We fit assembly lines to individual customers' sites. One customer joins an insert into a small round cap and needs an enclosed automated assembly cell with clean air, which we will repeat for its other plants.

1. Supply ten cells a year.
2. The cap is 15.8 mm across and 14 mm high, and arrives with its insert loose inside.
3. The customer's joint is fixed. Dent the cap wall 0.5 mm to centre the insert, start it with up to 400 N, seat it with up to 200 N, and dent again to lock it. Then mark the cap, form its rim at 180 °C with 150 N, rest it for 60 s and prove the hold with 70 N. Record the seating and proof forces.
4. Finish one part every 15 s. Keep rejects and samples apart.
5. An operator at the left end adds caps while the cell runs, reaching no higher than 1.7 m. Hold at least 120 caps.
6. Deliver parts in trays, at least 50 before a change. The cell may stop for the change.
7. Feed the work area with air filtered to H14.
8. Nobody may reach moving parts, or surfaces above 60 °C.
9. Stay within 4.1 m long, 1.25 m deep and 3.1 m high with doors shut, and within 1,300 kg. It must roll into place along its length, then stand level.
10. Services arrive at the left end: 400 V three-phase, 25 A per phase, 11 kW in all, and air at 6 bar through an NW 7.2 coupling.
11. Carry five 24-inch displays (553 x 316 mm, VESA 100) above the work, facing the front.

We expect a special-machine builder with machining, sheet-metal, welding, coating, printing and electrical shops, and suppliers of castings, forgings, mouldings, extrusions and automation parts.

**Design reasoning**

**Three groups of work**

The joint splits by how long each step takes. Denting and pressing are short strokes. Hot forming is slower, and the 60 s rest is four times the 15 s cycle. One large indexing table would hold every part for the slowest step, so I use three carriers.

- A 172 mm dial with eight nests takes the dents and presses.
- An oval linear-motor track with seven movers takes probing, forming and proof, because each mover can wait on its own.
- A drum with eight fixtures takes the rest. One fixture stays empty for the exchange, so a part stays seven cycles: 7 x 15 = 105 s.

**Who carries the part**

Handling points run from x = 73 mm at the magazine to x = 3,329 mm at the sample tray. One overhead gantry could span that, but it would make every transfer in turn and stand in the downflow. Six-axis arms add tilt that no pick needs. Three SCARA arms share the length.

The first and third reach 600 mm, the middle one 400 mm. The first two meet at a transfer nest, 593 and 394 mm from their shoulders. That leaves about 6 mm of reach each, so this nest cannot move outward. The third arm's farthest pocket is 559 mm away.

Complete bought arms are a serious alternative and would bring proven accuracy. Building them lets reach, bellows and tool ends follow this layout, with the same motor and reducer in all six shoulders and elbows. The price is that we must prove accuracy and life ourselves.

**What the arm joints must give**

For a long arm I allow 9 kg at 0.45 m and 3 kg of shaft and tool at 0.6 m. With the inner link that is about 3 kg m². The 400 W motor could give 1.27 x 80 x 0.7 = 71 N m, so the size 20 reducer's 44 N m rating governs. It reaches 375°/s in 6.54 x 3 / 44 = 0.45 s. The stretched arm tilts the output bearing with about 62 N m, or 97 N m with a further 6 kg at the tool. The bearing takes 187 N m.

The lift is a ball screw spline with 20 mm lead. Its 200 W motor gives 0.32 x 1.6 x 2π / 0.02 x 0.85 = 137 N, against 88 N for the 3 kg of shaft and tool with a 6 kg load. Roll gives 0.32 x 15.4 x 0.85 = 4.2 N m. The same 9 kg on the screw turn the shaft back with 9 x 9.81 x 0.02 / 2π = 0.28 N m, and a hand may be under an arm once the doors release. All three arms therefore have a roll brake as well as a lift brake. On the short arm it lifts the encoder to 172 mm above the link's underside. Under a cover 181 mm high the circuit board would hang at 167 mm, so the cover is 189 mm high.

Bases and links are sand-cast A356 with 1.5° draft and 2.5 mm of stock on machined faces. Ten to thirty of each a year justify a pattern, and the hollow links would waste much of a billet. Covers are printed in PA12, since so few don't repay a mould.

**Caps in while the cell runs**

A magazine hangs outside the left pane. Its six lanes are 17 x 15 mm inside, which gives the cap 1.2 mm across and 1 mm along its axis. Each has 355 mm of straight run between its bend and its flared mouth: 355 / 15.8 = 22 caps, or 132 in all, besides those in the bends. The mouth is 1,525 mm above the floor.

The caps travel on edge and must end lying flat. Each lane therefore ends in a curved channel, printed in PA12 because a cutter can't follow it in one piece. It falls at 35° and runs level for the last 4 mm, where the cap stops in a V. The caps behind push the first one home, so the last two or three of a lane wait until it is topped up.

**Pressing on the dial**

Pockets are 16 mm across with a 1 mm lead-in. The first staker pushes 260 N along a line 27.6 mm from the dial's axis, which is 7.2 N m; the table drive is rated at 20 N m. The second pushes straight at the axis.

A 32 mm cylinder gives 480 N at 6 bar to start the insert. It hangs on a milled column, whose weakest section is its foot, 60 mm wide and 14 mm thick, at the two 6.6 mm screw holes. The force acts 78 mm ahead of them, so the stress is 480 x 78 / 1,529 mm³ = 24 MPa. A 25 mm cylinder, working on its return stroke, seats the insert with 245 N through a 500 N load cell. A swivel nest turns the cap past the stamp.

**Hot forming**

A belt axis carries the heated head between track and drum. It gives 1.27 x 5 x 0.85 / 0.035 = 154 N; moving 6 kg at 10 m/s² takes 60 N. The head's air slide pushes 185 N. The tip sits 150 mm beside the slide, which therefore sees 28 N m. That is a long overhang, and the tip's tilt needs testing.

28 mm of PEEK separates the heater from its housing. Over the full 72 x 80 mm section it passes at most 0.25 x 0.00576 x 155 / 0.028 = 8 W of the 150 W heater. A rod lock of 200 N holds the head when air is lost.

Drum, plate and fixtures come to about 0.02 kg m². A 45° step in 0.3 s takes 0.7 N m of the rated 8. A mover with its nest weighs under 0.8 kg, so 20 m/s² takes 16 N of its rated 30.

**Frame, doors and displays**

The frame is slotted aluminium, 80 x 80 mm at the corners and up to the deck, and lighter above it. A welded steel frame would be stiffer for its size, but its mounting faces would need machining after welding, and it has no slots for changes on site. Three 20 mm aluminium plates form the deck.

Swinging doors along the whole front would sweep the aisle, so three chamber doors slide. The unloading bay has a swing door, because a sliding pair would clear only half its 800 mm opening. Doors and panes are routed polycarbonate.

The displays fit between two header rails 320 mm apart. Their 3 mm folded carrier is screwed to both rails, and so joins them into a beam 400 mm deep.

**Clean air**

Two fans press air through an 1,830 x 610 mm H14 cassette in the roof hood. Changing it from above would mean lifting off the hood. Instead it drops from its seat and leaves through the header's right end. Bellows seal the shafts of the second and third arms. The first has a bare shaft and works among the raw caps.

**Cables, hoses and stopping**

A conduit arches over each arm and turns in swivel fittings, so the arm doesn't twist it. Tool air runs down the hollow shaft. Cable chains serve the gantry, hot head and both load cells. Mains cabinet and air preparation stand at the left end; robot controllers and valve terminals hang under the deck.

All seven doors into the chamber and header have guard locks, and so have the four bay doors. At a stop the drives brake, then torque and supply air are cut. The doors release once everything stands still and the head is below 60 °C.

**Building and service**

The lower frame comes first, standing on its castors, then bay doors with their locks, end frames, the two rear cabinets and the deck. Robots, presses and stakers are built on the bench and set on dowels. Magazine, chamber doors, mains cabinet, header and hood follow, then the swing doors and the filter. Rear bay panes unscrew for access to the lower bay.

**Check against the brief**

- Volume, ten a year: met by cutting, bending, printing and sand casting from patterns; not costed.
- Forces: reached at 6 bar, with 480, 245, 185 and 90 N before friction against 400, 200, 150 and 70 N; a tenth lost to friction still leaves enough. At full pressure they would exceed their forces by 20 to 29%, so each has a regulator. The one for seating stands on the deck. Those for starting, forming and proof sit on their valves, set to 5, 4.9 and 4.7 bar before friction and the weight of what moves. The hot head's 1.8 kg alone add about 18 N, so the settings must be trimmed against a force gauge. Dent depth, the mark, the dial table's tilt under the 480 N press, 180 °C forming and joint quality: to be tested.
- Records: not shown yet. Both load cells are wired to a bus box, which must be able to read their signals, and the control needs a program that stores them.
- Rest: met, 105 s at the 15 s cycle.
- Cycle of 15 s: to be tested, as forming time is unknown.
- Rejects and samples: met, with a reject tray and a sample lifter at the dial, and a second reject tray and an eight-pocket sample tray after the track. Without that second tray, parts that fail the proof would lie among finished samples. Its middle is 231 mm from the shoulder of the third arm, which reaches from 163 to 600 mm.
- Caps: met, 132 held above the bends against 120, filled at 1,525 mm against 1,700 mm.
- Trays: met, 64 parts in two trays against 50. At full pace that means a stop every 16 minutes.
- Air: H14 filter met; cleanliness to be tested. The feed nest and the trays lie beyond the filter's two ends, and the bare shaft is a further risk. The fans' flow through the filter must be worked out; if the particle counts are too high, those ends need filters of their own and the first shaft needs bellows.
- Guarding: missed for a runaway arm, which the shoulder stops can't hold. All eleven doors have guard locks. The four bay doors need theirs because the deck's 14 mm vent slots let fingers in 120 mm (ISO 13857), and the rear movers pass within 100 mm of its underside. Stopping and cooling are to be tested.
- Size: met at 3,698 x 1,130 x 2,769 mm against 4,100 x 1,250 x 3,100 mm, over stop buttons, handle, main switch and hood.
- Mass: estimated at 1,000 kg, to be weighed. With the centre of mass at mid-depth, the two front castors carry 1,000 x 460 / 760 = 605 kg. On an uneven floor one of them may carry it alone, within its 750 kg; at 1,300 kg that would be 787 kg, too much.
- Rolling and levelling: met up to 1,239 kg, the limit of one front castor; a heavier cell needs stronger ones. Six feet hold the wheels 3 mm off the floor, and winding them up lowers the cell onto its castors.
- Services: mains and air enter at the left end, the air through an NW 7.2 plug. The phases carry 20, 15 and 13 A, within 25 A: met. Together they draw 48 x 230 = 11.0 kVA, which leaves nothing of the 11 kW, so that limit isn't shown to hold. The draw must be measured, and the drives' power capped if it is over.
- Displays: met, five on VESA 100.

The shoulder's buffered stop is for slow overruns, not a crash at full speed. To stop a runaway arm, post and buffer must be sized for a loaded long arm, 0.5 x (3 + 6 x 0.6²) x 6.54² = 110 J, and the drive's push; that may cost some swing. Stretched out, such an arm strikes the panes before it meets the stop, so whether they hold that blow is to be tested. The control must lower the bare head only over a loaded nest, and a head that holds a cap only over an empty one.

The model that follows still lacks these stronger shoulder stops. They protect people, so they hold up its release.

design.py (build123d, millimetres) builds the pieces and their assembly, and ends with product, the parts list, where each made piece names the folder of its shop programs. Its other words: bodies: what moves as one, the first standing still; joins: how the copies of a body hold; joints: a tree, each at 0 in the pose drawn; stops: copies that meet at the end of a range; loops: pins that close a linkage; couples: gears, screws, belts and cables; springs: their two ends; cables: drawn only; order: each copy with the way it comes from, and how far; show: about six seconds of the product at work; yearly: how many are made in a year; spec: the ratings, loads, sizes and flows of such a product; drives: what moves each axis; tools: tool points with their payload. Part 1 of 8:

FILE: design.py
"""Enclosed clean-air assembly cell: three SCARA robots, a gantry, a dial and an oval transfer track."""

import math
from collections import defaultdict, namedtuple
from contextlib import contextmanager
from functools import cache

from build123d import *


# ---------------------------------------------------------------- standard sizes
G_QUARTER = 13.157  # pipe thread G1/4, ISO 228
PITCH = {3: 0.5, 4: 0.7, 5: 0.8, 6: 1, 8: 1.25, 10: 1, 12: 1.75, 20: 1.5, 25: 1.5, G_QUARTER: 1.337}
FINE_THREADS = (10, 20, 25)
SENSOR_PITCH = 1  # M12 x 1, the barrel of a proximity switch to IEC 60947-5-2
CLEARANCE = {3: 3.4, 4: 4.5, 5: 5.5, 6: 6.6, 8: 9}
COUNTERBORE = {3: 6.5, 4: 8, 5: 10, 6: 11, 8: 15}
LENGTHS = (5, 6, 8, 10, 12, 16, 20, 25, 30, 35, 40, 45, 50, 55, 60, 65, 70, 80, 90, 100)
CAP_HEAD = {3: (5.5, 3, 2.5), 4: (7, 4, 3), 5: (8.5, 5, 4), 6: (10, 6, 5), 8: (13, 8, 6)}  # ISO 4762: across, high, key
BUTTON_HEAD = {3: (5.7, 1.65, 2), 4: (7.6, 2.2, 2.5), 5: (9.5, 2.75, 3), 6: (10.5, 3.3, 4), 8: (14, 4.4, 5)}  # ISO 7380
GRID, SLOT, LIP, SLOT_WIDE, SLOT_DEEP, CORE = 40, 8.2, 4.5, 20, 12.2, 6.8  # 40-series profile with an 8 mm slot
HAMMER_NUT, NUT_NECK = (17, 7.8, 4.5), 3
CLINCH = {4: (5.4, 7.9, 2), 5: (6.4, 8.7, 2), 6: (8.7, 11, 4)}  # self-clinching nuts: shank, body, height
PLAY = 0.04  # off the shaft of each pilot
LEAD_IN = 0.5
DOWEL, DOWEL_LONG, DOWEL_IN, DOWEL_SLIP = 6, 16, 9, 6.05  # ISO 2338: pressed so far into one piece, and a slip fit in the other

# ---------------------------------------------------------------- sizes: robots
Arm = namedtuple("Arm", "size inner outer deep top nose elbow payload roll_brake")
LONG_ARM = Arm("Long", inner=325, outer=275, deep=60, top=189, nose=150, elbow=150, payload=6, roll_brake=True)
SHORT_ARM = Arm("Short", inner=225, outer=175, deep=50, top=189, nose=198, elbow=142, payload=3, roll_brake=True)
Robot = namedtuple("Robot", "arm at faces pedestal j1 j2 shaft lift adapter")
ROBOTS = {
    1: Robot(LONG_ARM, (286, 594), 0, "Tall", -45, -90, "Bare", (-80, 120), "Tool adapter"),
    2: Robot(SHORT_ARM, (1230, 335), 90, "Low", 40, 97, "Clean", (-85, 65), "Short adapter"),
    3: Robot(LONG_ARM, (3012, 718), -90, "Tall", 0, -118, "Clean", (-125, 45), "Wide adapter"),
}
# The first robot stands with its back to the left end, so that its inner link swings through its whole range inside the guards
SHOULDER_RANGE, ROLL_RANGE = 132, 360
SHOULDER_STOP_X, SHOULDER_STOP, SHOULDER_NECK, SHOULDER_BUFFER = -95, (22, 30), 15.9, (16, 14)  # the post on the base, across and high; its buffer's bore and length
CLEAR_OF_FIXTURES = {1: (230, 330), 3: (2800, 720)}  # where the whole stroke is free
PEDESTAL_HIGH, PEDESTAL_WIDE = {"Tall": 170, "Low": 129}, 146
BASE_FRONT, BASE_REAR, BASE_WIDE, BASE_HIGH, BASE_WALL, BASE_ROOF = 60, -163, 116, 138, 6, 10
FOOT_LONG, FOOT_HIGH, FOOT_BOLTS = 130, 12, (52, 66)
WINDOW = (-38, 38, 24, 112)  # behind the connector plate
DRAFT, STOCK = 1.5, 2.5  # of the sand castings
DUCT_X, ARM_DUCT_X, DUCT, PANEL_THICK, VALVE_X, VALVE_FEED, VALVE_SOCKET = -130, -4, 32, 4, 97, (97, 6), 8
DUCT_SEAT = 11  # the conduit's end, over the face that carries its fitting
BUSH_HOLE, BUSH_BORE = 13, 10.5  # in the top plate, under the valve
FLANGE_SIDE, FLANGE_THICK, FLANGE_PILOT, FLANGE_SCREWS = 108, 12, 90, 45
# 60 and 40 mm servo flanges: side, pilot, bolt circle, shaft
BIG_MOTOR, SMALL_MOTOR = (60, 50, 70, 14), (40, 30, 46, 8)
BIG_MOTOR_LONG, BIG_MOTOR_SHAFT, ENCODER_LONG, MOTOR_EAR, MOTOR_PILOT = 98, 28, 18, 6, 3
LIFT_MOTOR_LONG, BRAKE_LONG, ROLL_MOTOR_LONG, ROLL_BRAKE_LONG, GEARHEAD_LONG = 52, 20, 52, 16, 42
# Size 20 strain-wave unit with the large output bearing
GEAR_FLANGE, GEAR_FLANGE_THICK, GEAR_BODY, GEAR_LONG, GEAR_PILOT, GEAR_OUTPUT = 93, 26, 72, 37, 56, 54
GEAR_RACE, RACE_LEVEL, GEAR_BORE, GEAR_DOWEL = 70, 21, 14, 42  # the pitch circle of the rollers, and last the dowel's
GEAR_BOLTS, OUTPUT_BOLTS, GEAR_RATIO, SEAL_BORE, SEAL_CORD, SEAL_DEEP, SEAL_WIDE = 82, 32, 80, 57, 1.5, 1.2, 2.1
LINK_RADIUS, LINK_GAP, LINK_WALL, LINK_WEB, ARM_GAP, PLUG = 55, 6, 6, 9, 4, 50
# Outer link, from its underside
ARM_PLATE, TOWER_HIGH, TOWER_OUT, TOWER_IN, TOWER_BOLTS, STEP_HIGH, RIB_IN, RIB_OUT = 12, 58, 92, 75, 84, 40, 25, 37
NUT_TOP, NOSE_DEEP, NUT_PLATE, MOTOR_PLATE, PLATE_SCREWS, COVER_SCREW_Y = 120, 32, 8, 4, 31, 45
# Ball screw spline, 20 mm with a lead of 20
SHAFT, SHAFT_BORE, LEAD, NUT_SEAT, NUT_FLANGE, NUT_FLANGE_THICK, NUT_BOLTS, NUT_CORE, PULLEY_BOLTS = 20, 14, 20, 56, 72, 6, 64, 44, 36
SHAFT_ENDS, COLLAR, COLLAR_HIGH, TOOL_END = {"Bare": (-197, 218), "Clean": (-150, 320)}, 38, 10, 30
OVERTRAVEL, BUFFER = 3, 2  # from each end of the lift's working stroke to its stop, and the ring on that stop
# HTD 5M belts, 10 mm wide: teeth on nut and motor, centres, underside of the pulley
BELT_PITCH, BELT_WIDE, BELT_BACK, PULLEY_WIDE, GUIDE_THICK, PULLEY_HUB = 5, 10, 1.6, 11, 1, 7
TOOTH_DEEP, TOOTH_ROOT, TOOTH_FLARE, TOOTH_TIP = 2.2, 1.6, 7, 0.5  # the HTD 5M groove: depth, radius, flank angle, tip radius
LIFT_TEETH, LIFT_CENTRES, LIFT_LEVEL = (32, 20), 72, 42
ROLL_TEETH, ROLL_CENTRES, ROLL_LEVEL = (36, 14), 118.7, 25
BELT_WAY, BELT_WAY_CORNER, BELT_WAY_FLOOR = (-50, -10, -28.5, 28.5), 10.5, 22  # milled where the roll belt leaves the tower, from the shaft
# Cover, in bands that meet at creases. Each row: height, rear radius, the front's place ahead of the shaft, its half width and its corner radius
COVER_WALL, COVER_ROOF, COVER_RIM = 3, 8, (0, 67, 58, 58, 57)
COVER_SKIRT = [[(53, 66, 57, 57, 56)], [(56, 64, 55, 55, 54)]]
COVER_BANDS = {
    "Long": [[(90, 62, 54, 54, 53)], [(100, 62, 52, 53, 51), (108, 61, 45, 52, 46), (113, 61, 30, 51, 40)], [(121, 60, -16, 50, 22)], [(153, 60, -34, 42, 14)], [(178, 58, -96, 49, 12)], [(184, 55, -120, 46, 12)], [(189, 46, -141, 37, 12)]],
    "Short": [[(92, 62, 52, 52, 51)], [(104, 62, 48, 51, 47), (114, 61, 38, 50, 42), (124, 61, 12, 50, 30)], [(176, 59, 4, 46, 24)], [(184, 55, 2, 43, 22)], [(189, 46, 0, 36, 20)]],
}
COVER_TOWER = {"Long": (80, 63), "Short": (90, 72)}  # round the shaft, at its root and its neck
VALVE_HIGH, VALVE_PORTS, VALVE_FRONT, VALVE_DISPLAYS = 80, 12, 34, (22, 58)
TOP_PLATE, SPACER, INSERT, DIAGONAL = (37, 100, 29), 12, (5, 6), Rot(0, 0, 45)
BOARDS, BOARD_THICK, BATTERY_LEVEL, RELEASE_X, LAMP_X = {"Battery board": (74, 30), "Brake board": (50, 28)}, 1.6, 92, 38, 52
UNION_LEVEL, UNION_LONG = 70, 14  # of the air unions in the connector plate
ADAPTER, ADAPTER_HIGH, CUP_STEM = {"Tool adapter": 48, "Short adapter": 48, "Wide adapter": 60}, {"Tool adapter": 55, "Short adapter": 40, "Wide adapter": 40}, 10
AIR_FLANGE, TOOL_PLATE, TOOL_FOOT, TOOL_SPACER, TOOL_POSTS, NOZZLES = (50, 28), (76, 56, 8), (104, 60, 8), 35, (31, 21), (44, 14)  # the third robot's head
GRIPPER_HIGH, JAW_STROKE, JAW_PINION, NOSE_TIGHT = 36, 5, 6, 0.1
TOOL_LONG = {"Tool adapter": 34, "Short adapter": GRIPPER_HIGH + 28, "Wide adapter": AIR_FLANGE[1] + TOOL_PLATE[2] + GRIPPER_HIGH + 28}  # from the adapter to cup or finger tips
BELLOWS, FOLD_ROOT, FOLDS, SPIGOT, SPIGOT_LONG, CUFF, CUFF_LONG = 62, 42, 15, 52, 8, 54, 7
CUFF_BEARING, BEARING_TIGHT, HOLDER_BORE, HOLDER_LIP = (32, 7), 0.02, 29, 58  # a 6804 with C3 clearance, and the bellows' holder on it, bored N7
CUFF_SEAT, CUFF_SHOULDER, HOLDER_GAP = 20.01, 23.5, 1  # its k5 seat on the shaft, the land under its inner ring, and the holder's running gap

# ---------------------------------------------------------------- sizes: frame and enclosure
LENGTH, DEPTH, HEIGHT, POST = 3500, 1000, 2310, 80
POST_FOOT, BASE_LEVEL, DECK_LEVEL, HEADER_LEVEL = 80, 85, 910, 1910  # undersides
TOP_LEVEL, BAY_FLOOR, SILL, HEADER_SILL = HEIGHT - GRID, BASE_LEVEL + POST, DECK_LEVEL + POST, HEADER_LEVEL + GRID
DECK_THICK = 20
DECK = SILL + DECK_THICK
SPAN, INSIDE = LENGTH - 2 * POST, DEPTH - 2 * POST
PORTALS, DECK_STIFFENER = (1600, 2620), 1080
DECK_EDGES = (POST + 1, *PORTALS, LENGTH - POST - 1)
DOOR_POST, REAR_POST, GANTRY_POSTS = 2600, 1680, ((2082, 60), (2037, DEPTH - 60))
TRACK_WIDE, TRACK_HIGH, GROOVE_DEEP, GROOVES = 38, 20, 14, (11, 29)
DOOR_THICK, PANE_THICK, PANE_LAP, TOP_LAP = 6, 8, 10, 9  # how far a pane reaches into its slots; it stands in the lower one, and has room to grow in the others
BAY_DOOR, CHAMBER_DOOR, SWING_DOOR, STILE = 898, 882, 796, 28
BAY_DOORS, CHAMBER_DOORS = (POST + 2, 913, 1713, LENGTH - POST - 2 - BAY_DOOR), (POST + 2, 885, DOOR_POST - GRID // 2 - 2 - CHAMBER_DOOR)
HANDLE_CENTRES, HANDLE_WIDE, HANDLE_OUT, HANDLE_EDGE, HANDLE_LEAN, BAY_HANDLE, CHAMBER_HANDLE = 152, 26, 50, 50, 60, 530, 1265
HINGE_HIGH, HINGE_PIN, HINGE_PITCH, DOOR_OPENS, CABINET_OPENS = 64, 7, 383, 170, 110
DISPLAY, DISPLAY_FIRST, DISPLAY_COUNT, VESA = (553, 40, 316), 378, 5, 100
DISPLAY_PLUGS, DISPLAY_PLUG_LEVEL = (-20, 20), HEADER_SILL + 250  # mains and video, from a display's middle
SHELF_X, SHELF_EDGE, SHELF_THICK, SHELF_LEAD, HEADER_LOCK = (44, 518), 44, 3, (215, 120), 130  # the floor of the header's left bay
STACK_X, STACK_Y = 100, 340  # the front left corner of the units on it, and from the bottom up how deep, long and high each is
STACK = {"Standby supply": (260, 510, 96), "Display computer": (230, 420, 62), "Video splitter": (200, 405, 60), "Network switch": (140, 300, 36)}
HOOD_X, HOOD_Y, HOOD_RIDGE, HOOD_EAVE, HOOD_HIGH, HOOD_SHEET, HOOD_BEND = (525, 2455), (45, 762), 409, 253, 455, 1.5, 3
ROOF_THICK, FILTER, FAN_LEVEL, FAN_PITCH, FAN_INLET = 3, (1830, 610, 70), 200, 900, 200
FILTER_Y, FILTER_RIM, GASKET, GASKET_FITTED, SEAT_THICK, FILTER_WAY = 415, 30, 6, 4, 3, (84, 747)  # last: the roof's opening
CLAMPS, CLAMP_PITCH, CLAMP_WIDE, CLAMP_SCREW, GUIDE_WIDE = 6, 330, 40, 17, 300  # clamps on each long side of the filter, and a guide at each end
FILTER_PLAY = 0.25  # at each guide; a cassette is never longer than its name says
SEAT_LEVEL, BRACKET_HIGH, BRACKET_SCREW = FILTER[2] + GASKET_FITTED, 23, 16
GRILLE, GRILLE_SLOTS, FAN_LEAD, BEACON_LEAD, GROMMET, GROMMET_LEADS = (1880, 380), 17, (1490, 740), (120, DEPTH - 120), 20, 4
FOOT_PLATE, LOCK_RING, FOOT_STEM = 12, 8, 95
CASTOR_X, CASTOR_WHEEL, CASTOR_WIDE, CASTOR_AXLE = (860, LENGTH - 860), 70, 36, 47  # last: the axle, under the rail
CASTOR_Y, CASTOR_BOLTS = 200, {"Rear castor fork": (55, GRID / 2), "Front castor fork": (GRID / 2, 40)}  # the front pair stands under the portals
TRAYS = {"Long": (270, 1000), "Middle": (1660, 900), "Short": (2690, 700)}
MAGAZINE_Y, MAGAZINE_STEP, MAGAZINE_TOP, LANES, LANE_PITCH = (128, 538), 1225, 1525, 6, 68
CABINET_Y, CABINET_HIGH, CABINET_DEEP, GLAND_Y = (85, 620), 700, 255, (280, 590)
CABINET_SCREWS, CABINET_SPACER = (CABINET_Y[0] + 60, CABINET_Y[1] - 60), (20, DECK_LEVEL - BAY_FLOOR - CABINET_HIGH)  # in its floor and roof
SWITCH_LEVEL, SWITCH_GLANDS, MAINS_GLANDS = 850, (-2, 26), ((170, 200), 60)  # the main switch and the glands of its two cables
BUTTON_BOX, BUTTON_LEVEL, PANEL_X, PANEL_ARM = (62, 190, 56), 1490, 2320, 5
TARGET, TARGET_EDGE, TARGET_DROP = (36, 26, 6), 56, 68  # of a door switch: from the door's edge, and under the header
MIDDLE_TARGET, SWITCH_HIGH, SWITCH_SCREWS = 10, 82, 11
LOCK_Y, LOCK_FACE, BOLT, BOLT_HOLE, BOLT_STROKES = 60, 21, 8, 10, {"Door lock": 12, "Middle door switch": 24}  # of the sliding doors
BAY_LOCKS = (97, 97, 97, 780)  # from each bay door's left edge; clear of the door behind it and of the portals
STIFFENER, STIFFENER_SCREWS, SILL_LOCK = 20, 4, 19  # inside the front door's free edge, and a swing door's lower lock over the sill

# ---------------------------------------------------------------- sizes: gantry, track and stations
PART, NEST, NEST_DEEP = (15.8, 14), 16, 7  # the workpiece, a round cap with chamfered edges, and its pockets
LANE, BEND_RADIUS, BEND_WALL, BEND_FLOOR, PICK_OUT = (17, 15), 30, 4, 16, 88  # a magazine lane and the bend at its foot
FEED_SLOPE, FEED_SEAT, NEST_LEAD_IN, NEST_DOWEL = 35, 4, 1, (14, 12)  # the bend's run, which is level for the last 4 mm
MAGAZINE_BACK, MAGAZINE_SILL, MAGAZINE_THICK, CHUTE_THICK, SILL_WIDE, BEND_LUG = 15, 60, 40, 34, 44, 42  # it hangs outside the left pane
MAGAZINE_X = -MAGAZINE_BACK
MOUTH_HIGH, MOUTH_FLARE = 20, 6  # each lane widens at its open top
BEAM_X, BEAM_Y, BEAM_LEVEL, BEAM, CARRIAGE_Y, GANTRY_RANGE, GANTRY_PULLEY = 1965, (60, 930), 1420, 80, 310, (-60, 440), 70
PULLEY_Y = (BEAM_Y[0] + BEAM / 2 + 2, BEAM_Y[1] - BEAM / 2 - 2)
COUPLING_TOP, COUPLING_BACK = 140, PULLEY_Y[0] + 34
CHAIN, CHAIN_LINK, CHAIN_LEVEL, CHAIN_RADIUS = (48, 24), 20, 208, 40  # the gantry's cable chain: wide and high, and its upper run over the beam's middle
CHAIN_FIXED, CHAIN_MOVING, CHAIN_BEND, CHAIN_SHELF = 185, 235, 455, 290  # along y: its two ends, the middle of its bend, the end of its shelf
OVAL_X, OVAL_Y, OVAL_RADIUS, OVAL_LEGS, OVAL_BED, OVAL_HIGH = (1580, 2600), 545, 150, 30, 35, 44
MOVERS = ((1650, -1), (1900, -1), (2200, -1), (2480, -1), (1800, 1), (2350, 1), (OVAL_X[1], 0))  # x, and the side of the oval; the last is on its right bend
DIAL, DIAL_THICK, NEST_CIRCLE, NESTS = 172, 12, 144, 8
DIAL_PILOT, DIAL_BOLTS, SENSOR_POST = 30, 70, (1725, 68)
HEAD_X, NEST_LINE = BEAM_X - 92, OVAL_RADIUS + 14  # the lines on which the hot head and the movers' nests travel
DIAL_AT, DIAL_TABLE, DIAL_MOTOR, DRUM_AT, DRUM, DRUM_HIGH = (730, 352), 72, 80, (HEAD_X + NEST_CIRCLE / 2 * math.sin(math.pi / NESTS), 215), 215, 100
DRUM_FIXTURE, FIXTURE_PILOT = (14, 32, 34, 14), 12  # inward and outward of its pocket, wide and high
COLUMN_THICK, COLUMN_FOOT, COLUMN_HIGH, COLUMN_WIDE = 20, (70, 14), {"Tall": 295, "Middle": 248, "Short": 132}, {"Tall": 60, "Middle": 76, "Short": 60}
ACTUATOR_SCREWS, GUIDED, SLIDE, LONG_SLIDE = (35, 85), (120, 100, 44), (130, 50, 28), (200, 50, 28)
PRESS, COMPACT, RISER_HIGH, STAKE_DEEP = (120, 110, 44), (54, 44, 44), 70, 0.5  # last: how far a punch dents the cap's wall
FEED_NEST, SWIVEL_AT, PROBE_AT, PROBE_SPACER, LIFTER_AT = (380, 297), (926, 142), (1665, 185), 50, (462, 260)
SWIVEL_TOP, SWIVEL_NEST, SWIVEL_FACES = 108, (26, 52, 48, 50), 155  # the nest on the swivel: behind and ahead of the axis, wide and high
GUSSET_AT, REGULATOR_AT, REGULATOR_POST, PANEL_FACES = (768, 152), (534, 118), (62, 40, 104), -28  # their gauges and displays face the first door
WEDGE_AT, WEDGE_FACES, WEDGE_SLOPE, WEDGE_HIGH, SENSOR_BOX_AT, SENSOR_ARM = (744, 206), 118, 25, 24, (644, 86), (120, 64, 10, 145)
TOOL_BLOCK, PILLAR, LOAD_CELL, PRESS_REACH = (56, 38, 56, 32), (16, 107), (30, 12, 14), 47  # what hangs under the pull-down press's plate
PROOF_X, PROOF_Y, PROOF_SLIDE, PROOF_APRON = 2268, 315, 37, 31  # the station behind the low chain
TRANSFER_NEST, TRANSFER_HIGH = (872, 500), 50  # where the reaches of the first two robots overlap
REJECTS = ((265, 147), (2790, 815))  # the trays for what fails at the dial, and for what fails the proof
ROD_HIGH = 22  # an actuator's tool, over its mounting face
STROKES = {"press": 25, "pull-down press": -25, "left staker": 12, "front staker": 12, "stamp": 25, "probe": 14, "proof press": -19}  # as their stops are set
HEAD_STROKE, HEAD_CHAIN, HOLDING_FINGER = 70, 92, (14, 133, 10)
PORT, ELBOW, HEAD_OFFSET = 14, (19, 0, 9), 150  # how far the push-in fittings stand out; an elbow's mouth; the hot head's place beside its slide
VALVES, VALVE_DROP, VALVE_PLACES = ((512, 296), (851, 300)), 236, tuple(range(-70, 71, 20))
FORCE_PLACES = {VALVES[0]: (1,), VALVES[1]: (3, 6)}  # the valves of press, proof press and hot head, which have regulators
AIR_LEVEL, AIR_MODULES, AIR_MODULE, DUMP_LEVEL, MANIFOLD_LEVEL, INLET_Y = 480, (42, 94, 146), 46, 476, 280, 815  # fine filter, filter regulator and shut-off valve, from the post
CONTROLLERS = {1: (370, 735), 2: (1338, 555), 3: (3138, 375)}
CONTROLLER_CASE, CONTROLLER_PLUGS = (164, 350, 380), {"power": (10, 85), "signal": (10, 165), "Breaker block": (-37, 305), "Safety relay": (-37, 275), "Logic controller": (-37, 245)}  # across, and from its top
WALL_CABINETS, WALL_DEEP = {"Track cabinet": (1720, 580, 200), "Vision cabinet": (3005, 400, 225)}, {"Track cabinet": 225, "Vision cabinet": 155}
PROP_PLUGS = ((20, 480), (-20, 515))  # on the first portal's rear prop: from its middle, and how high
HANGERS, HUNG = {"Robot controller": 175, "Lying controller": 10}, {1: "Robot controller", 2: "Lying controller", 3: "Robot controller"}
BUS_SOCKETS, TRAY_LEVEL, RISER = ((-16, 16), (-60, -20, 20, 60)), BASE_LEVEL + 30, (1300, 885)
VENTS, VENT, VENT_Y, VENT_PITCH = (1350, 1790, 2330), (260, 14), 800, 25  # slots through which the clean air leaves
EARTH_LUGS = ((1497, 810), (2100, 810), (2720, 810))  # under the deck plates
DECK_HOLE, GROMMET_WALL, DECK_HOLES = 44, 2, {
    "left": (584, 205), "rear": (600, 470), "front": (586, 90), "right": (999, 136), "back": (975, 290), "R1": (115, 730), "R2": (1147, 110), "box": (1290, 100),
    "drum": (1735, 130), "gantry": (2038, 165), "beam": (1935, 880), "track": (2090, OVAL_Y), "R3": (3240, 880), "riser": RISER, "stamp": (1128, 345), "probe": (1530, 262), "proof": (PROOF_X, PROOF_Y - 25),
}
CAMERA_BOX, CAMERA_WALL = ((1400, 1562), (100, 212), 146), 8
LIGHT_BAR, BOX_SLOTS = 52, ((92, 66, 90), (26, 22, -40))  # from the box's middle; each slot's level, length and angle
Holder = namedtuple("Holder", "x y wide sides stop tray columns")
HOLDER_LONG, HOLDER_SHEET, RACK_HOLES, TRAY_STOP, TRAY_THICK, TRAY_PLAY, TRAY_PITCH, TRAY_ROWS = 420, 2, 8, (12, 32), 15, 0.5, 42, 8
HOLDERS = {
    "Tray holder": Holder((2832, 3052), 155, 210, (76, 76), "Tray stop", "Tray", 4),
    "Sample holder": Holder((3272,), 195, 114, (76, 96), "Sample stop", "Sample tray", 1),
}
# Upright cable chains: outside width, and how many straight links stand, swing with the bend and travel; the bend has four
Loop = namedtuple("Loop", "wide standing swinging moving foot")  # foot: the side of the moving end that is screwed on, -1 outside the bend
LOOP_LINK, LOOP_HIGH, LOOP_KINK, LOOP_PLATE, LOOP_PIN, LOOP_END, LOOP_SCREW, LOOP_LEVEL = 26, 24, 36, 3, 7, 30, 22, 38
LOOP_SPAN = LOOP_LINK / math.tan(math.radians(LOOP_KINK / 2))
CHAIN_LOOPS = {"Press chain": Loop(32, 9, 0, 4, -1), "Proof chain": Loop(44, 5, 0, 0, -1), "Head chain": Loop(32, 0, 1, 1, 1)}

# ---------------------------------------------------------------- how pieces are listed, placed and fastened
UP, DOWN, RIGHT, LEFT, BACK, FRONT = (0, 0, 1), (0, 0, -1), (1, 0, 0), (-1, 0, 0), (0, 1, 0), (0, -1, 0)
FLIP, CUT = Rot(180, 0, 0), Mode.SUBTRACT
Copy = namedtuple("Copy", "name piece place body")
Bore = namedtuple("Bore", "at along d depth through tap sink ream pitch")  # tap: (d, depth); sink: (d, depth) of a counterbore
LeadIn = namedtuple("LeadIn", "at along d size spigot")
Via = namedtuple("Via", "body at")
PIECES = {}
COPIES, BORES, LEAD_INS, TERMINALS, LANES_IN = (defaultdict(list) for _ in range(5))
FRAMES, STEPS = [(Location(), "cell")], [[]]
JOINS, JOINTS, DRIVES, COUPLES, STOPS, TOOLS, CABLES, SPRINGS, LOOPS = ([] for _ in range(9))


def made(name, material, finish):
    """Lists the piece that the next function builds as one of the shop's own."""
    PIECES[name] = {"folder": name.lower().replace(" ", "_"), "material": material, "finish": finish}
    return lambda function: function


def bought(name, sold_as, finish, grams, material="aluminium 6061-T6", **more):
    """Lists the piece that the next function builds as a bought one."""
    PIECES[name] = {"bought": sold_as, "finish": finish, "grams": grams, "material": material, **more}
    return lambda function: function


def thread(d, start, end, male=True, pitch=None):
    return {"male": male, "d": d, "pitch": pitch or PITCH[d], "from": list(start), "to": list(end)}


def rounded(vector, digits=3):
    return [round(v, digits) + 0.0 for v in vector]


def moved(place, point):
    return (place * Pos(*point)).position


def turned_by(place, direction):
    return (moved(place, direction) - place.position).normalized()


def spot(point):
    """A point of the present frame, in the cell's."""
    return rounded(moved(FRAMES[-1][0], point))


def way(direction):
    return rounded(turned_by(FRAMES[-1][0], direction), 6)


def facing(at, z, x=None):
    """A place whose z axis points along z, and its x axis along x."""
    return Plane(tuple(at), x_dir=x, z_dir=tuple(z)).location


def ring(diameter, count, z, first=0, centre=(0, 0)):
    """The points of a bolt circle."""
    angles = [math.radians(first + 360 * k / count) for k in range(count)]
    return [(centre[0] + diameter / 2 * math.cos(a), centre[1] + diameter / 2 * math.sin(a), z) for a in angles]


def grid(xs, ys, zs):
    xs, ys, zs = (v if isinstance(v, (tuple, list)) else (v,) for v in (xs, ys, zs))
    return [(x, y, z) for x in xs for y in ys for z in zs]


def about(centre, half):
    return centre - half, centre + half


@contextmanager
def frame(place=Location(), body=None):
    """What is put inside is placed from here, and belongs to this body."""
    FRAMES.append((FRAMES[-1][0] * place, body or FRAMES[-1][1]))
    yield
    FRAMES.pop()


@contextmanager
def group(name, come=UP, travel=100):
    """What is put inside is built on the bench, and goes in as one."""
    STEPS.append([])
    yield
    steps = STEPS.pop()
    STEPS[-1] += [{"group": name, "steps": steps}, {"put": ["@" + name], "from": way(come), "travel": travel}]


def copy_of(piece, place=Location(), body=None):
    COPIES[piece].append(Copy(f"{piece}-{len(COPIES[piece]) + 1}", piece, FRAMES[-1][0] * place, body or FRAMES[-1][1]))
    return COPIES[piece][-1]


def step(copies, come=UP, travel=100, **how):
    STEPS[-1].append({"put": [c.name for c in copies], "from": way(come), "travel": travel, **how})
    return copies


def put(piece, place=Location(), come=UP, travel=100, body=None, **how):
    """One copy, and its step in the order of assembly."""
    return step([copy_of(piece, place, body)], come, travel, **how)[0]


def further(*moves, steps=1):
    """What the last steps put has further to come: these moves lead on from its first one to the open."""
    for a_step in STEPS[-1][-steps:]:
        first = Vector(a_step.pop("from")) * a_step.pop("travel")
        a_step["path"] = [rounded(first), *(rounded(Vector(way(move)) * Vector(move).length) for move in moves)]


def unit(parts, place=Location(), come=UP, travel=100, turn={}):
    """The parts of a bought unit, {piece: body}, in one step; turn: the angle at which a part stands."""
    return step([copy_of(piece, place * Rot(0, 0, turn.get(piece, 0)), body) for piece, body in parts.items()], come, travel)


def bore(copy, at, along, d, depth, through=True, tap=None, sink=None, ream=False, pitch=None):
    """A hole in this copy's piece, given in the present frame."""
    own = copy.place.inverse() * FRAMES[-1][0]
    new = Bore(Vector(rounded(moved(own, at))), Vector(rounded(turned_by(own, along), 6)), d, depth, through, tap, sink, ream, pitch)
    middle = lambda b: b.at + b.along * b.depth / 2
    if not any((middle(old) - middle(new)).length < 0.05 and old.d == d for old in BORES[copy.piece]):
        BORES[copy.piece].append(new)


def lead_in(piece, d, at, along, size=LEAD_IN, spigot=False):
    """A chamfer at the mouth of a bore, or on the end of a spigot; along points into the piece."""
    LEAD_INS[piece].append(LeadIn(Vector(at), Vector(along), d, size, spigot))


def dowels(points, host, thick=None):
    """Pins pressed into a face of the host that looks up; their holes go right through if it is only so thick."""
    deep = min(DOWEL_IN, thick - 1) if thick else DOWEL_IN
    for point in map(Vector, points):
        bore(host, point, DOWN, DOWEL, thick or DOWEL_IN + 1, through=bool(thick), ream=True)
        join(put("Dowel", Pos(point - Vector(UP) * deep), travel=DOWEL_LONG, body=host.body), host, "press")


def dowel_holes(points, copy, thick=None):
    """The slip holes of what sits on those pins; they go right through if it is only so thick."""
    for point in points:
        bore(copy, point, UP, DOWEL_SLIP, thick or DOWEL_LONG - DOWEL_IN + 2, through=bool(thick), ream=True)


def tapped(copy, at, along, d, bite, room=99, pitch=None):
    """A thread that takes bite of a screw; it goes right through if the wall, room, is too thin for a blind one."""
    pitch = pitch or PITCH[d]
    thread_depth, drill_depth = math.ceil(bite + 1.5 * pitch), math.ceil(bite + 1.5 * pitch) + math.ceil(2 * pitch)
    through = drill_depth + 0.3 * d + 1 > room
    bore(copy, at, along, round(d - pitch + 0.01, 1), room if through else drill_depth, through, (d, room if through else thread_depth), pitch=pitch)


def screw_piece(kind, d, length):
    name = f"{kind} M{d}x{length}"
    PIECES[name] = {"bought": {"Screw": "ISO4762", "Button screw": "ISO7380", "Set screw": "ISO4026"}[kind] + f" M{d}x{length}"}
    return name


def screws(d, points, out, through, into, room=99, sink=0, kind="Screw", bite=None, spare=0, body=None):
    """Screws whose heads face out at these points. They pass through [(copy, thickness), ...], and end in a tapped
    hole of the copy into, in hammer nuts if into is the direction of a profile's slot, or in clinch nuts if it is None.
    Those in the robots and on moving parts go in with threadlocker, which is not drawn"""
    inward, stack, in_slot = -Vector(out), sum(t for _, t in through), bool(into) and not isinstance(into, Copy)
    if in_slot:
        length = max(v for v in LENGTHS if v - (stack - sink) <= SLOT_DEEP - 0.5)
    elif not into:
        length = min(v for v in LENGTHS if v >= stack + CLINCH[d][2])
    else:
        most = bite or min(2 * d + 1, room + 0.01)
        length = max(v for v in LENGTHS if v - (stack - sink) <= most)
    for point in map(Vector, points):
        done = 0
        for copy, thickness in through:
            if copy:  # None stands for a piece that has slots of its own
                bore(copy, point + inward * done, inward, CLEARANCE[d], thickness, sink=(COUNTERBORE[d], sink) if sink and not done else None)
            done += thickness
        if in_slot:
            hammer_nut(d, point + inward * (stack + LIP), out, into, through[-1][0])
        elif into:
            tapped(into, point + inward * stack, inward, d, length - (stack - sink) + spare, room)
    return step([copy_of(screw_piece(kind, d, length), facing(Vector(p) + inward * sink, out), body) for p in points], out, length + sink + 2)


def hammer_nut(d, at, out, slot, before):
    """It drops into the slot and turns across it, before the piece that it holds goes on."""
    name = f"Hammer nut M{d}"
    bought(name, f"serrated hammer nut M{d} for slot 8", "zinc steel", 4, "mild steel S235", threads=[thread(d, (0, 0, NUT_NECK), (0, 0, -HAMMER_NUT[2]), False)])
    nut = copy_of(name, facing(at, out, Vector(slot).cross(Vector(out))))
    where = max(k for k, s in enumerate(STEPS[-1]) if before.name in names_in(s))
    STEPS[-1].insert(where, {"put": [nut.name], "turn": {"at": spot(at), "axis": way(out), "angle": 90}, "from": way(out), "travel": 12})


def clinch_nuts(d, points, out, sheet, thick):
    """Pressed into the face of a sheet that looks this way."""
    name = f"Clinch nut M{d}"
    PIECES[name] = {"bought": f"CLINCH M{d}"}
    for point, nut in zip(points, step([copy_of(name, facing(p, out)) for p in points], out, 5)):
        bore(sheet, point, -Vector(out), CLINCH[d][0], thick)
        join(nut, sheet, "press")


def names_in(a_step):
    return a_step.get("put", []) + [name for s in a_step.get("steps", []) for name in names_in(s)]


def screw_in(piece, d, bite, at, out, into, room=99, x=None, body=None, pitch=None):
    """A bought part that has a thread of its own."""
    tapped(into, at, -Vector(out), d, bite, room, pitch)
    return put(piece, facing(at, out, x), out, bite + 3, body)


def set_screw(d, length, tip, out, into, wall, further=3):
    """Its tip bears on a shaft's flat, wall under the hub's outside."""
    tapped(into, Vector(tip) + Vector(out) * wall, -Vector(out), d, wall, wall + 1)
    return put(screw_piece("Set screw", d, length), facing(Vector(tip) + Vector(out) * length, out), out, wall + further, into.body)


def join(a, b, how):
    JOINS.append([a.name, b.name, how])


def joint(name, kind, on, moves, at, axis, reach=None, **more):
    JOINTS.append({"name": name, "type": kind, "on": on, "moves": moves, "at": spot(at), "axis": way(axis), **({"range": list(reach)} if reach else {}), **more})


def drive(name, fixed, moving, rated, peak, speed, **more):
    DRIVES.append({"joint": name, "by": [fixed.name, moving.name], "rated": rated, "peak": peak, "speed": speed, **more})


def couple(follows, leads, follower, driver, **how):
    COUPLES.append({"follows": follows, "drive": leads, "between": [follower.name, driver.name], **how})


def via(point, body=None):
    """A corner of a cable's way, and the body that holds it."""
    return point if isinstance(point, Via) else Via(body or FRAMES[-1][1], moved(FRAMES[-1][0], point))


def terminal(name, point, out):
    """Where a lead or a tube leaves a part, and which way."""
    TERMINALS[name].append((via(point), Vector(way(out))))


def leaving(name, length, k=0):
    """The first two corners of a lead."""
    start, out = TERMINALS[name][k]
    return [start, Via(start.body, start.at + out * length)]


def cable(d, finish, *corners, bend=0, span={}):
    """Straight runs between the corners, joined by arcs of the radius bend, or as much of it as there is room for.
    span: {number of a run: the body that it keeps to}."""
    corners = [via(c) for c in corners]
    runs = [b.at - a.at for a, b in zip(corners, corners[1:])]
    wanted = [0, *(max(bend, 5 * d) * math.tan(math.radians(a.get_angle(b)) / 2) for a, b in zip(runs, runs[1:])), 0]
    room = [min(1, run.length / (a + b + 1e-9)) for run, a, b in zip(runs, wanted, wanted[1:])]
    cut = [0, *(w * min(a, b) for w, a, b in zip(wanted[1:], room, room[1:])), 0]
    through = []
    for k, run in enumerate(runs):
        along = run.normalized()
        ends = [(span.get(k, c.body), c.at + along * by) for c, by in ((corners[k], cut[k]), (corners[k + 1], -cut[k + 1]))]
        if run.length - cut[k] - cut[k + 1] < d / 2:
            ends = [ends[k == len(runs) - 1]]
        through += [[body, rounded(at, 1), rounded(along)] for body, at in ends]
    CABLES.append({"d": d, "finish": finish, "through": through})


def placed(piece, shape):
    return [c.place * shape for c in COPIES[piece]]


# ---------------------------------------------------------------- features, for use inside BuildPart
def block(x0, x1, y0, y1, z0, z1, mode=Mode.ADD, corner=0):
    """A box between these faces; corner rounds its upright edges."""
    with BuildSketch(Plane.XY.offset(z0), mode=Mode.PRIVATE) as plan:
        with Locations(((x0 + x1) / 2, (y0 + y1) / 2)):
            RectangleRounded(x1 - x0, y1 - y0, corner) if corner else Rectangle(x1 - x0, y1 - y0)
    extrude(plan.sketch, z1 - z0, mode=mode)


def rods(d, points, length, along=UP, mode=Mode.ADD):
    """Round bars, or holes, that start at these points."""
    with Locations(*[facing(p, along) for p in points]):
        Cylinder(d / 2, length, align=(Align.CENTER, Align.CENTER, Align.MIN), mode=mode)


def disc(d, z0, z1, mode=Mode.ADD, at=(0, 0)):
    rods(d, [(*at, z0)], z1 - z0, mode=mode)


def outline(points, plane=Plane.XY, corner=0):
    """A sketch inside straight lines, with rounded corners if wanted."""
    with BuildSketch(plane, mode=Mode.PRIVATE) as sketch:
        with BuildLine():
            Polyline(*points, close=True)
        make_face()
        if corner:
            fillet(sketch.vertices(), corner)
    return sketch.sketch


def turned(points, mode=Mode.ADD, at=(0, 0)):
    """Revolves a half section of (diameter, z) about an upright axis."""
    revolve(outline([(at[0] + d / 2, z) for d, z in points], Plane.XZ.offset(-at[1])), Axis((*at, 0), UP), mode=mode)


def egg(z, rear, length, front, start=0):
    """Two arcs of these radii, length apart, and the lines that join them."""
    lean = math.asin((rear - front) / length)
    sin, cos = math.sin(lean), math.cos(lean)
    a, b = (start + rear * sin, rear * cos), (start + length + front * sin, front * cos)
    with BuildSketch(Plane.XY.offset(z), mode=Mode.PRIVATE) as sketch:
        with BuildLine():
            ThreePointArc(a, (start - rear, 0), (a[0], -a[1]))
            Line((a[0], -a[1]), (b[0], -b[1]))
            ThreePointArc((b[0], -b[1]), (start + length + front, 0), b)
            Line(b, a)
        make_face()
    return sketch.sketch


def drafted(x0, x1, y0, y1, z0, z1, corner, draft, mode=Mode.ADD, edge=0):
    """A block with rounded corners that narrows from z0 to z1; edge rounds its far end."""
    inset = abs(z1 - z0) * math.tan(math.radians(draft))
    with BuildPart(mode=Mode.PRIVATE) as body:
        for z, less in ((z0, 0), (z1, inset)):
            with BuildSketch(Plane.XY.offset(z)):
                with Locations(((x0 + x1) / 2, (y0 + y1) / 2)):
                    RectangleRounded(x1 - x0 - 2 * less, y1 - y0 - 2 * less, corner - less)
        loft(ruled=True)
        if edge:
            fillet(body.edges().group_by(Axis.Z)[-1 if z1 > z0 else 0], edge)
    add(body.part, mode=mode)


def drill(piece):
    """Cuts the holes that the piece's screws, pins and fittings need, and its lead-ins. Threads are plain, at their major diameter."""
    cutters = []
    for b in BORES[piece]:
        steps = [s for s in (b.sink, b.tap) if s] + ([] if b.tap and b.tap[1] >= b.depth else [(b.d, b.depth)])
        before, beyond = 1.5 * bool(b.through), 1.5 * bool(b.through and PIECES[piece].get("folder"))
        half, z = [(0, -before)], -before
        for k, (d, depth) in enumerate(steps):
            depth += beyond * (k == len(steps) - 1)
            half, z = half + [(d / 2, z), (d / 2, depth)], depth
        half.append((0, z if b.through else z + 0.18 * b.d))
        section = Face(Wire.make_polygon([(r, 0, h) for r, h in half]))
        cutters.append(facing(b.at, b.along) * Solid.revolve(section, 360, Axis.Z))
    for c in LEAD_INS[piece]:
        radius, side = c.d / 2, -1 if c.spigot else 1
        corners = [(radius + side * (c.size + 0.1), -0.1), (radius - side * 0.1, c.size + 0.1), (radius - side * 0.1, -0.1)]
        cutters.append(facing(c.at, c.along) * Solid.revolve(Face(Wire.make_polygon([(r, 0, h) for r, h in corners])), 360, Axis.Z))
    if cutters:
        add(cutters, mode=CUT)


def box_piece(name, *faces, corner=0):
    """A plain block or plate with its holes."""
    with BuildPart() as part:
        block(*faces, corner=corner)
        drill(name)
    return part.part


# ---------------------------------------------------------------- standard parts
def socket(key, top, depth):
    with BuildSketch(Plane.XY.offset(top), mode=Mode.PRIVATE) as hexagon:
        RegularPolygon(key / 2, 6, major_radius=False)
    extrude(hexagon.sketch, -depth, mode=CUT)


def make_screw(d, length):
    across, high, key = CAP_HEAD[d]
    with BuildPart() as part:
        turned([(0, -length), (0.8 * d, -length), (d, 0.1 * d - length), (d, 0), (across, 0), (across, high), (0, high)])
        socket(key, high, 0.55 * high)
    return part.part


def make_button_screw(d, length):
    across, high, key = BUTTON_HEAD[d]
    with BuildPart() as part:
        turned([(0, -length), (0.8 * d, -length), (d, 0.1 * d - length), (d, 0), (across, 0), (across, 0.15 * high), (0.85 * across, 0.5 * high), (0.45 * across, high), (0, high)])
        socket(key, high, 0.6 * high)
    return part.part


def make_set_screw(d, length):
    with BuildPart() as part:
        turned([(0, -length), (0.75 * d, -length), (d, 0.12 * d - length), (d, 0), (0, 0)])
        socket(d / 2, 0, 0.4 * length)
    return part.part


def make_hammer_nut(d):
    long, wide, high = HAMMER_NUT
    with BuildPart() as part:
        turned([(d, NUT_NECK), (wide - 0.2, NUT_NECK), (wide - 0.2, 0), (long, 0), (long, -2), (long - 5, -high), (d, -high)])
        block(-long, long, -wide / 2, wide / 2, -high, NUT_NECK, Mode.INTERSECT)
    return part.part


def make_clinch_nut(d):
    shank, body, high = CLINCH[d]
    with BuildPart() as part:
        turned([(d, -0.9), (shank, -0.9), (shank, 0), (body, 0), (body, high), (d, high)])
    return part.part


# ================================================================ robots: castings
def base_casting():
    """Open underneath, with stock on its foot, top and rear."""
    half, top = BASE_WIDE / 2 + 1, BASE_HIGH + STOCK
    with BuildPart() as part:
        drafted(BASE_REAR - 6, BASE_FRONT + 2, -half, half, -STOCK, top, 14, DRAFT)
        drafted(-FOOT_LONG / 2, FOOT_LONG / 2, -PEDESTAL_WIDE / 2 - 1, PEDESTAL_WIDE / 2 + 1, -STOCK, FOOT_HIGH, 8, DRAFT)
        drafted(BASE_REAR + 4, BASE_FRONT + 2 - BASE_WALL, BASE_WALL - half, half - BASE_WALL, -STOCK, BASE_HIGH - BASE_ROOF, 9, DRAFT, CUT, edge=4)
        turned([(0, 100), (FLANGE_PILOT - 4, 100), (FLANGE_PILOT - 7, top), (0, top)], CUT)
    return part.part


lead_in("Robot base", FLANGE_PILOT, (0, 0, BASE_HIGH), DOWN)


@made("Robot base", "aluminium A356", "white paint")
def make_robot_base():
    with BuildPart() as part:
        add(base_casting())
        block(BASE_REAR, 100, -100, 100, 0, BASE_HIGH, Mode.INTERSECT)
        disc(FLANGE_PILOT, BASE_HIGH - BASE_ROOF - 1, BASE_HIGH, CUT)
        extrude(outline([(WINDOW[i], WINDOW[k]) for i, k in ((0, 2), (1, 2), (1, 3), (0, 3))], Plane.YZ.offset(BASE_REAR), 9), 12, mode=CUT)
        drill("Robot base")
    return part.part


def inner_link_casting(arm):
    """A channel, open underneath, between two hubs. z = 0 is the shoulder reducer's seat."""
    low, top, lean = LINK_GAP, LINK_GAP + arm.deep, math.tan(math.radians(DRAFT))
    floor = top + ARM_GAP - GEAR_LONG + 2 + STOCK
    ceiling = floor - LINK_WEB - 2 - 2 * STOCK
    with BuildPart() as part:
        wide = LINK_RADIUS + arm.deep * lean
        loft([egg(low, wide, arm.inner, wide), egg(top, LINK_RADIUS, arm.inner, LINK_RADIUS)], ruled=True)
        fillet(part.edges().group_by(Axis.Z)[-1], 4)
        drafted(LINK_RADIUS + 1, arm.inner - LINK_RADIUS - 1, LINK_WALL - wide, wide - LINK_WALL, low, top - LINK_WALL - 1, 12, DRAFT, CUT, edge=4)
        turned([(0, low), (GEAR_BODY + 1, low), (GEAR_BODY - 1, GEAR_LONG - 8), (GEAR_BODY - 7, GEAR_LONG - 2 - STOCK), (0, GEAR_LONG - 2 - STOCK)], CUT)
        turned([(0, low), (PLUG - 4, low), (PLUG - 5, ceiling - 2), (PLUG - 9, ceiling), (0, ceiling)], CUT, (arm.inner, 0))
        turned([(0, top), (GEAR_BODY + 1, top), (GEAR_BODY - 1, floor + 3), (GEAR_BODY - 7, floor), (0, floor)], CUT, (arm.inner, 0))
    return part.part

def inner_link(arm):
    top = LINK_GAP + arm.deep
    with BuildPart() as part:
        add(inner_link_casting(arm))
        for x, seat, sense, far in ((0, 0, 1, top), (arm.inner, top + ARM_GAP, -1, LINK_GAP)):
            pocket = [(0, 0), (GEAR_FLANGE + 5, 0), (GEAR_FLANGE + 5, GEAR_LONG - 2), (GEAR_OUTPUT, GEAR_LONG - 2), (GEAR_OUTPUT, GEAR_LONG),
                      (16, GEAR_LONG), (16, GEAR_LONG + LINK_WEB), (PLUG, GEAR_LONG + LINK_WEB), (PLUG, abs(far - seat)), (0, abs(far - seat))]
            turned([(d, seat + sense * z) for d, z in pocket], CUT, (x, 0))
        drill(f"{arm.size} inner link")
    return part.part


@made("Long inner link", "aluminium A356", "white paint")
def make_long_inner_link():
    return inner_link(LONG_ARM)


@made("Short inner link", "aluminium A356", "white paint")
def make_short_inner_link():
    return inner_link(SHORT_ARM)


def cover_posts(arm):
    return grid((-30, arm.outer - LIFT_CENTRES), about(0, COVER_SCREW_Y), TOWER_HIGH)


def outer_link_casting(arm):
    """A plate with two ribs that run into the tower round the nuts. It parts at the plate's underside."""
    end, top, under = arm.outer, TOWER_HIGH + STOCK, 2
    with BuildPart() as part:
        loft([egg(under, 62, end, 53), egg(ARM_PLATE - 2, 61.5, end, 52.5)], ruled=True)
        turned([(0, -STOCK), (GEAR_FLANGE + 2, -STOCK), (GEAR_FLANGE + 4, under), (0, under)])
        drafted(-34, 34, -34, 34, under, ARM_PLATE + STOCK, 6, 3)
        turned([(0, -18), (64, -18), (84, -6), (90, under), (TOWER_OUT + 3, under), (TOWER_OUT, top), (0, top)], at=(end, 0))
        drafted(38, end, -RIB_OUT - 1, RIB_OUT + 1, under, STEP_HIGH + STOCK, 5, DRAFT)
        drafted(end - LIFT_CENTRES - 20, end, -RIB_OUT - 2, RIB_OUT + 2, under, top, 5, DRAFT)
        for x, y, _ in cover_posts(arm):
            if x < 0:
                turned([(0, under), (16, under), (12, top), (0, top)], at=(x, y))
            else:
                drafted(x - 8, x + 8, *about(math.copysign(COVER_SCREW_Y - 3, y), 10.5), under, top, 7, DRAFT)
        drafted(35, end, -RIB_IN - 1, RIB_IN + 1, top, ARM_PLATE - 2, 3, DRAFT, CUT)
        turned([(0, top), (TOWER_IN - 3, top), (TOWER_IN - 6, ARM_PLATE + STOCK), (NUT_SEAT - 5, ARM_PLATE + STOCK), (NUT_SEAT - 6, under), (NUT_SEAT - 4, -18), (0, -18)], CUT, (end, 0))
        turned([(0, ARM_PLATE + STOCK), (BIG_MOTOR[1] - 5, ARM_PLATE + STOCK), (BIG_MOTOR[1] - 6, under), (BIG_MOTOR[1] - 5, -STOCK), (0, -STOCK)], CUT)
    return part.part


def outer_link(arm):
    end = arm.outer
    with BuildPart() as part:
        add(outer_link_casting(arm))
        disc(GEAR_FLANGE + 10, -5, 0, CUT)
        block(-35, 35, -35, 35, ARM_PLATE, 20, CUT, 7)
        block(-70, end + 60, -70, 70, TOWER_HIGH, 70, CUT)
        block(36, end - LIFT_CENTRES - 22, -52, 52, STEP_HIGH, TOWER_HIGH, CUT)
        block(end + BELT_WAY[0], end + BELT_WAY[1], *BELT_WAY[2:], BELT_WAY_FLOOR, TOWER_HIGH, CUT, BELT_WAY_CORNER)
        gear_seat(0, 1)
        turned([(0, -20), (NUT_SEAT, -20), (NUT_SEAT, ARM_PLATE), (TOWER_IN, ARM_PLATE), (TOWER_IN, TOWER_HIGH), (0, TOWER_HIGH)], CUT, (end, 0))
        drill(f"{arm.size} outer link")
    return part.part


def seal_recess(pilot):
    return pilot + 2 * SEAL_WIDE


def gear_seat(face, inward):
    """The pilot bores of reducer and motor, in line, each with the recess of its O-ring."""
    gear, motor, under_motor = seal_recess(GEAR_PILOT), seal_recess(BIG_MOTOR[1]), ARM_PLATE - SEAL_DEEP
    half = [(0, 0), (gear, 0), (gear, SEAL_DEEP), (GEAR_PILOT, SEAL_DEEP), (GEAR_PILOT, 5), (BIG_MOTOR[1], 5), (BIG_MOTOR[1], under_motor), (motor, under_motor), (motor, 16), (0, 16)]
    turned([(d, face + inward * z) for d, z in half], CUT)


def gear_lead_ins(piece, face, inward):
    lead_in(piece, GEAR_PILOT, (0, 0, face + inward * SEAL_DEEP), (0, 0, inward))
    lead_in(piece, BIG_MOTOR[1], (0, 0, face + inward * (ARM_PLATE - SEAL_DEEP)), (0, 0, -inward), size=0.3)


for _arm in (LONG_ARM, SHORT_ARM):
    lead_in(f"{_arm.size} inner link", GEAR_OUTPUT, (0, 0, GEAR_LONG - 2), UP, size=0.3)
    lead_in(f"{_arm.size} inner link", GEAR_OUTPUT, (_arm.inner, 0, LINK_GAP + _arm.deep + ARM_GAP + 2 - GEAR_LONG), DOWN, size=0.3)
    gear_lead_ins(f"{_arm.size} outer link", 0, 1)
    lead_in(f"{_arm.size} outer link", TOWER_IN, (_arm.outer, 0, TOWER_HIGH), DOWN)
    lead_in(f"{_arm.size} outer link", NUT_SEAT, (_arm.outer, 0, ARM_PLATE), DOWN)


@made("Long outer link", "aluminium A356", "white paint")
def make_long_outer_link():
    return outer_link(LONG_ARM)


@made("Short outer link", "aluminium A356", "white paint")
def make_short_outer_link():
    return outer_link(SHORT_ARM)


# ---------------------------------------------------------------- robots: covers
def cover_section(z, rear, front, half, corner):
    """An arc round the elbow, two sides, and a front with round corners."""
    centre = Vector(front - corner, half - corner)
    lean = math.atan2(centre.Y, centre.X) + math.acos((rear - corner) / centre.length)
    out = Vector(math.cos(lean), math.sin(lean))
    a, b, c = out * rear, centre + out * corner, Vector(front, centre.Y)
    opposite = lambda point: Vector(point.X, -point.Y)
    with BuildSketch(Plane.XY.offset(z), mode=Mode.PRIVATE) as sketch:
        with BuildLine():
            ThreePointArc(a, (-rear, 0), opposite(a))
            Line(opposite(a), opposite(b))
            RadiusArc(opposite(b), opposite(c), -corner)
            Line(opposite(c), c)
            RadiusArc(c, b, -corner)
            Line(b, a)
        make_face()
    return sketch.sketch


def cover_body(arm, wall):
    """The cover's outside, or with a wall the room in it."""
    section = lambda z, rear, front, half, corner: cover_section(z - wall, rear - wall, arm.outer + front - wall, half - wall, corner - wall)
    bands, last = COVER_SKIRT + COVER_BANDS[arm.size], COVER_RIM
    with BuildPart() as part:
        for band in bands[:-1] if wall else bands:
            loft([section(*row) for row in (last, *band)], ruled=len(band) == 1)
            last = band[-1]
        nose, (root, neck) = arm.nose - wall, COVER_TOWER[arm.size]
        turned([(0, 85), (root - 2 * wall, 85), (neck - 2 * wall, nose - SPIGOT_LONG - 4), (BELLOWS - 2 - 2 * wall, nose - SPIGOT_LONG), (0, nose - SPIGOT_LONG)], at=(arm.outer, 0))
        disc(BELLOWS + 2 + 2 * wall, nose - SPIGOT_LONG, nose + 50, CUT, (arm.outer, 0))  # room for the bellows and its clamp
        disc(SPIGOT - 2 * wall, nose - SPIGOT_LONG, nose, at=(arm.outer, 0))
        for x, y, z in cover_posts(arm):  # flutes down to the screws
            with BuildSketch(Plane.XY.offset(z + (0 if wall else 4))):
                with Locations(Pos(x, y) * Rot(0, 0, math.degrees(math.atan2(y, min(x, 0)))) * Pos(15, 0)):
                    SlotCenterToCenter(30, 10 + 1.6 * wall)
            extrude(amount=arm.top, mode=CUT)
    return part.part


def cover(arm):
    """It lies across the diagonal of the printer's bed."""
    with BuildPart() as shell:
        add(cover_body(arm, 0))
        add(cover_body(arm, COVER_WALL), mode=CUT)
        disc(COLLAR + 4, arm.nose - 10, arm.nose + 1, CUT, (arm.outer, 0))
        extrude(egg(arm.top - 12, 25, TOP_PLATE[1] - 10, 18), 13, mode=CUT)
    with BuildPart() as part:
        add(DIAGONAL * shell.part)
        drill(f"{arm.size} cover")
    return part.part


@made("Long cover", "PA12", "white paint")
def make_long_cover():
    return cover(LONG_ARM)


@made("Short cover", "PA12", "white paint")
def make_short_cover():
    return cover(SHORT_ARM)


PIECES["Insert"] = {"bought": f"INSERT M4x{INSERT[1]}"}


def make_insert():
    with BuildPart() as part:
        turned([(4, 0), (INSERT[0], 0), (INSERT[0], 0.5 - INSERT[1]), (INSERT[0] - 0.5, -INSERT[1]), (4, -INSERT[1])])
    return part.part


@made("Top plate", "aluminium 5052-H32", "aluminium")
def make_top_plate():
    with BuildPart() as part:
        extrude(egg(0, *TOP_PLATE), PANEL_THICK)
        drill("Top plate")
    return part.part


@made("Connector plate", "aluminium 5052-H32", "#6f6b66 paint")
def make_connector_plate():
    return box_piece("Connector plate", -52, 52, 8, BASE_HIGH - 6, 0, PANEL_THICK, corner=4)


@bought("Link plug", "flush blanking plug with three barbed ribs, for a 50 mm hole", "white plastic", 6, "HDPE")
def make_link_plug():
    """Closes a screw pocket of the inner link. Its ribs are 1 mm larger when free, and are drawn as they sit"""
    ribs = [point for z in (0, -2.7, -5.4) for point in ((PLUG + 0.04, z), (PLUG + 0.04, z - 0.8), (PLUG - 2, z - 2), (PLUG - 2, z - 2.7))]
    with BuildPart() as part:
        turned([(0, 0), *ribs, (PLUG - 5, ribs[-1][1]), (PLUG - 5, -1.6), (0, -1.6)])
    return part.part


@made("Nose cap", "aluminium 6061-T6", "white paint")
def make_nose_cap():
    """Shields the spline nut; its spigot takes the lower bellows."""
    end, inside = 18 - NOSE_DEEP, NUT_CORE + 3
    with BuildPart() as part:
        turned([(inside, 8), (NUT_SEAT - 1, 8), (NUT_SEAT + NOSE_TIGHT, 7), (NUT_SEAT + NOSE_TIGHT, 0), (BELLOWS, 0), (BELLOWS, -3), (BELLOWS - 3, end + SPIGOT_LONG), (SPIGOT, end + SPIGOT_LONG),
                (SPIGOT, end + LEAD_IN), (SPIGOT - 2 * LEAD_IN, end), (SHAFT + 4, end), (SHAFT + 4, end + 2), (inside, end + 2)])
    return part.part


@made("Bellows holder", "aluminium 6061-T6", "aluminium")
def make_bellows_holder():
    seat, deep = CUFF_BEARING[0] - BEARING_TIGHT, CUFF_BEARING[1]
    with BuildPart() as part:
        turned([(seat + 2 * LEAD_IN, 0), (SPIGOT - 2 * LEAD_IN, 0), (SPIGOT, LEAD_IN), (SPIGOT, CUFF_LONG), (HOLDER_LIP, CUFF_LONG), (HOLDER_LIP, SPIGOT_LONG),
                (HOLDER_BORE, SPIGOT_LONG), (HOLDER_BORE, deep), (seat, deep), (seat, LEAD_IN)])
    return part.part


# ---------------------------------------------------------------- robots: machined pieces
def pedestal(kind):
    return box_piece(f"{kind} pedestal", BASE_REAR, FOOT_LONG / 2 + 2, *about(0, PEDESTAL_WIDE / 2 + 1), 0, PEDESTAL_HIGH[kind])


@made("Tall pedestal", "aluminium 6061-T6", "aluminium")
def make_tall_pedestal():
    return pedestal("Tall")


@made("Low pedestal", "aluminium 6061-T6", "aluminium")
def make_low_pedestal():
    return pedestal("Low")


gear_lead_ins("Motor flange", FLANGE_THICK, -1)
lead_in("Motor flange", FLANGE_PILOT - PLAY, (0, 0, -3), UP, spigot=True)
lead_in("Nut plate", TOWER_IN - PLAY, (0, 0, -3), UP, spigot=True)
lead_in("Nut plate", NUT_SEAT, (0, 0, NUT_PLATE), DOWN)


@made("Motor flange", "aluminium 6061-T6", "aluminium")
def make_motor_flange():
    """Carries the shoulder's reducer above and its motor below; z = 0 lies on the base."""
    with BuildPart() as part:
        block(*about(0, FLANGE_SIDE / 2), *about(0, FLANGE_SIDE / 2), 0, FLANGE_THICK, corner=10)
        disc(FLANGE_PILOT - PLAY, -3, 0)
        disc(FLANGE_PILOT - 6, -3, 0, CUT)
        gear_seat(FLANGE_THICK, -1)
        drill("Motor flange")
    return part.part


@made("Shoulder stop", "stainless steel 303", "stainless steel")
def make_shoulder_stop():
    """Either flank of the inner link meets its buffer 3 degrees past the shoulder's range, short of the conduit."""
    (across, high), neck, long = SHOULDER_STOP, SHOULDER_NECK, SHOULDER_BUFFER[1]
    with BuildPart() as part:
        turned([(CLEARANCE[8], 0), (across, 0), (across, high - long - LEAD_IN), (across - 2 * LEAD_IN, high - long), (neck, high - long),
                (neck, high - LEAD_IN), (neck - 2 * LEAD_IN, high), (CLEARANCE[8], high)])
    return part.part
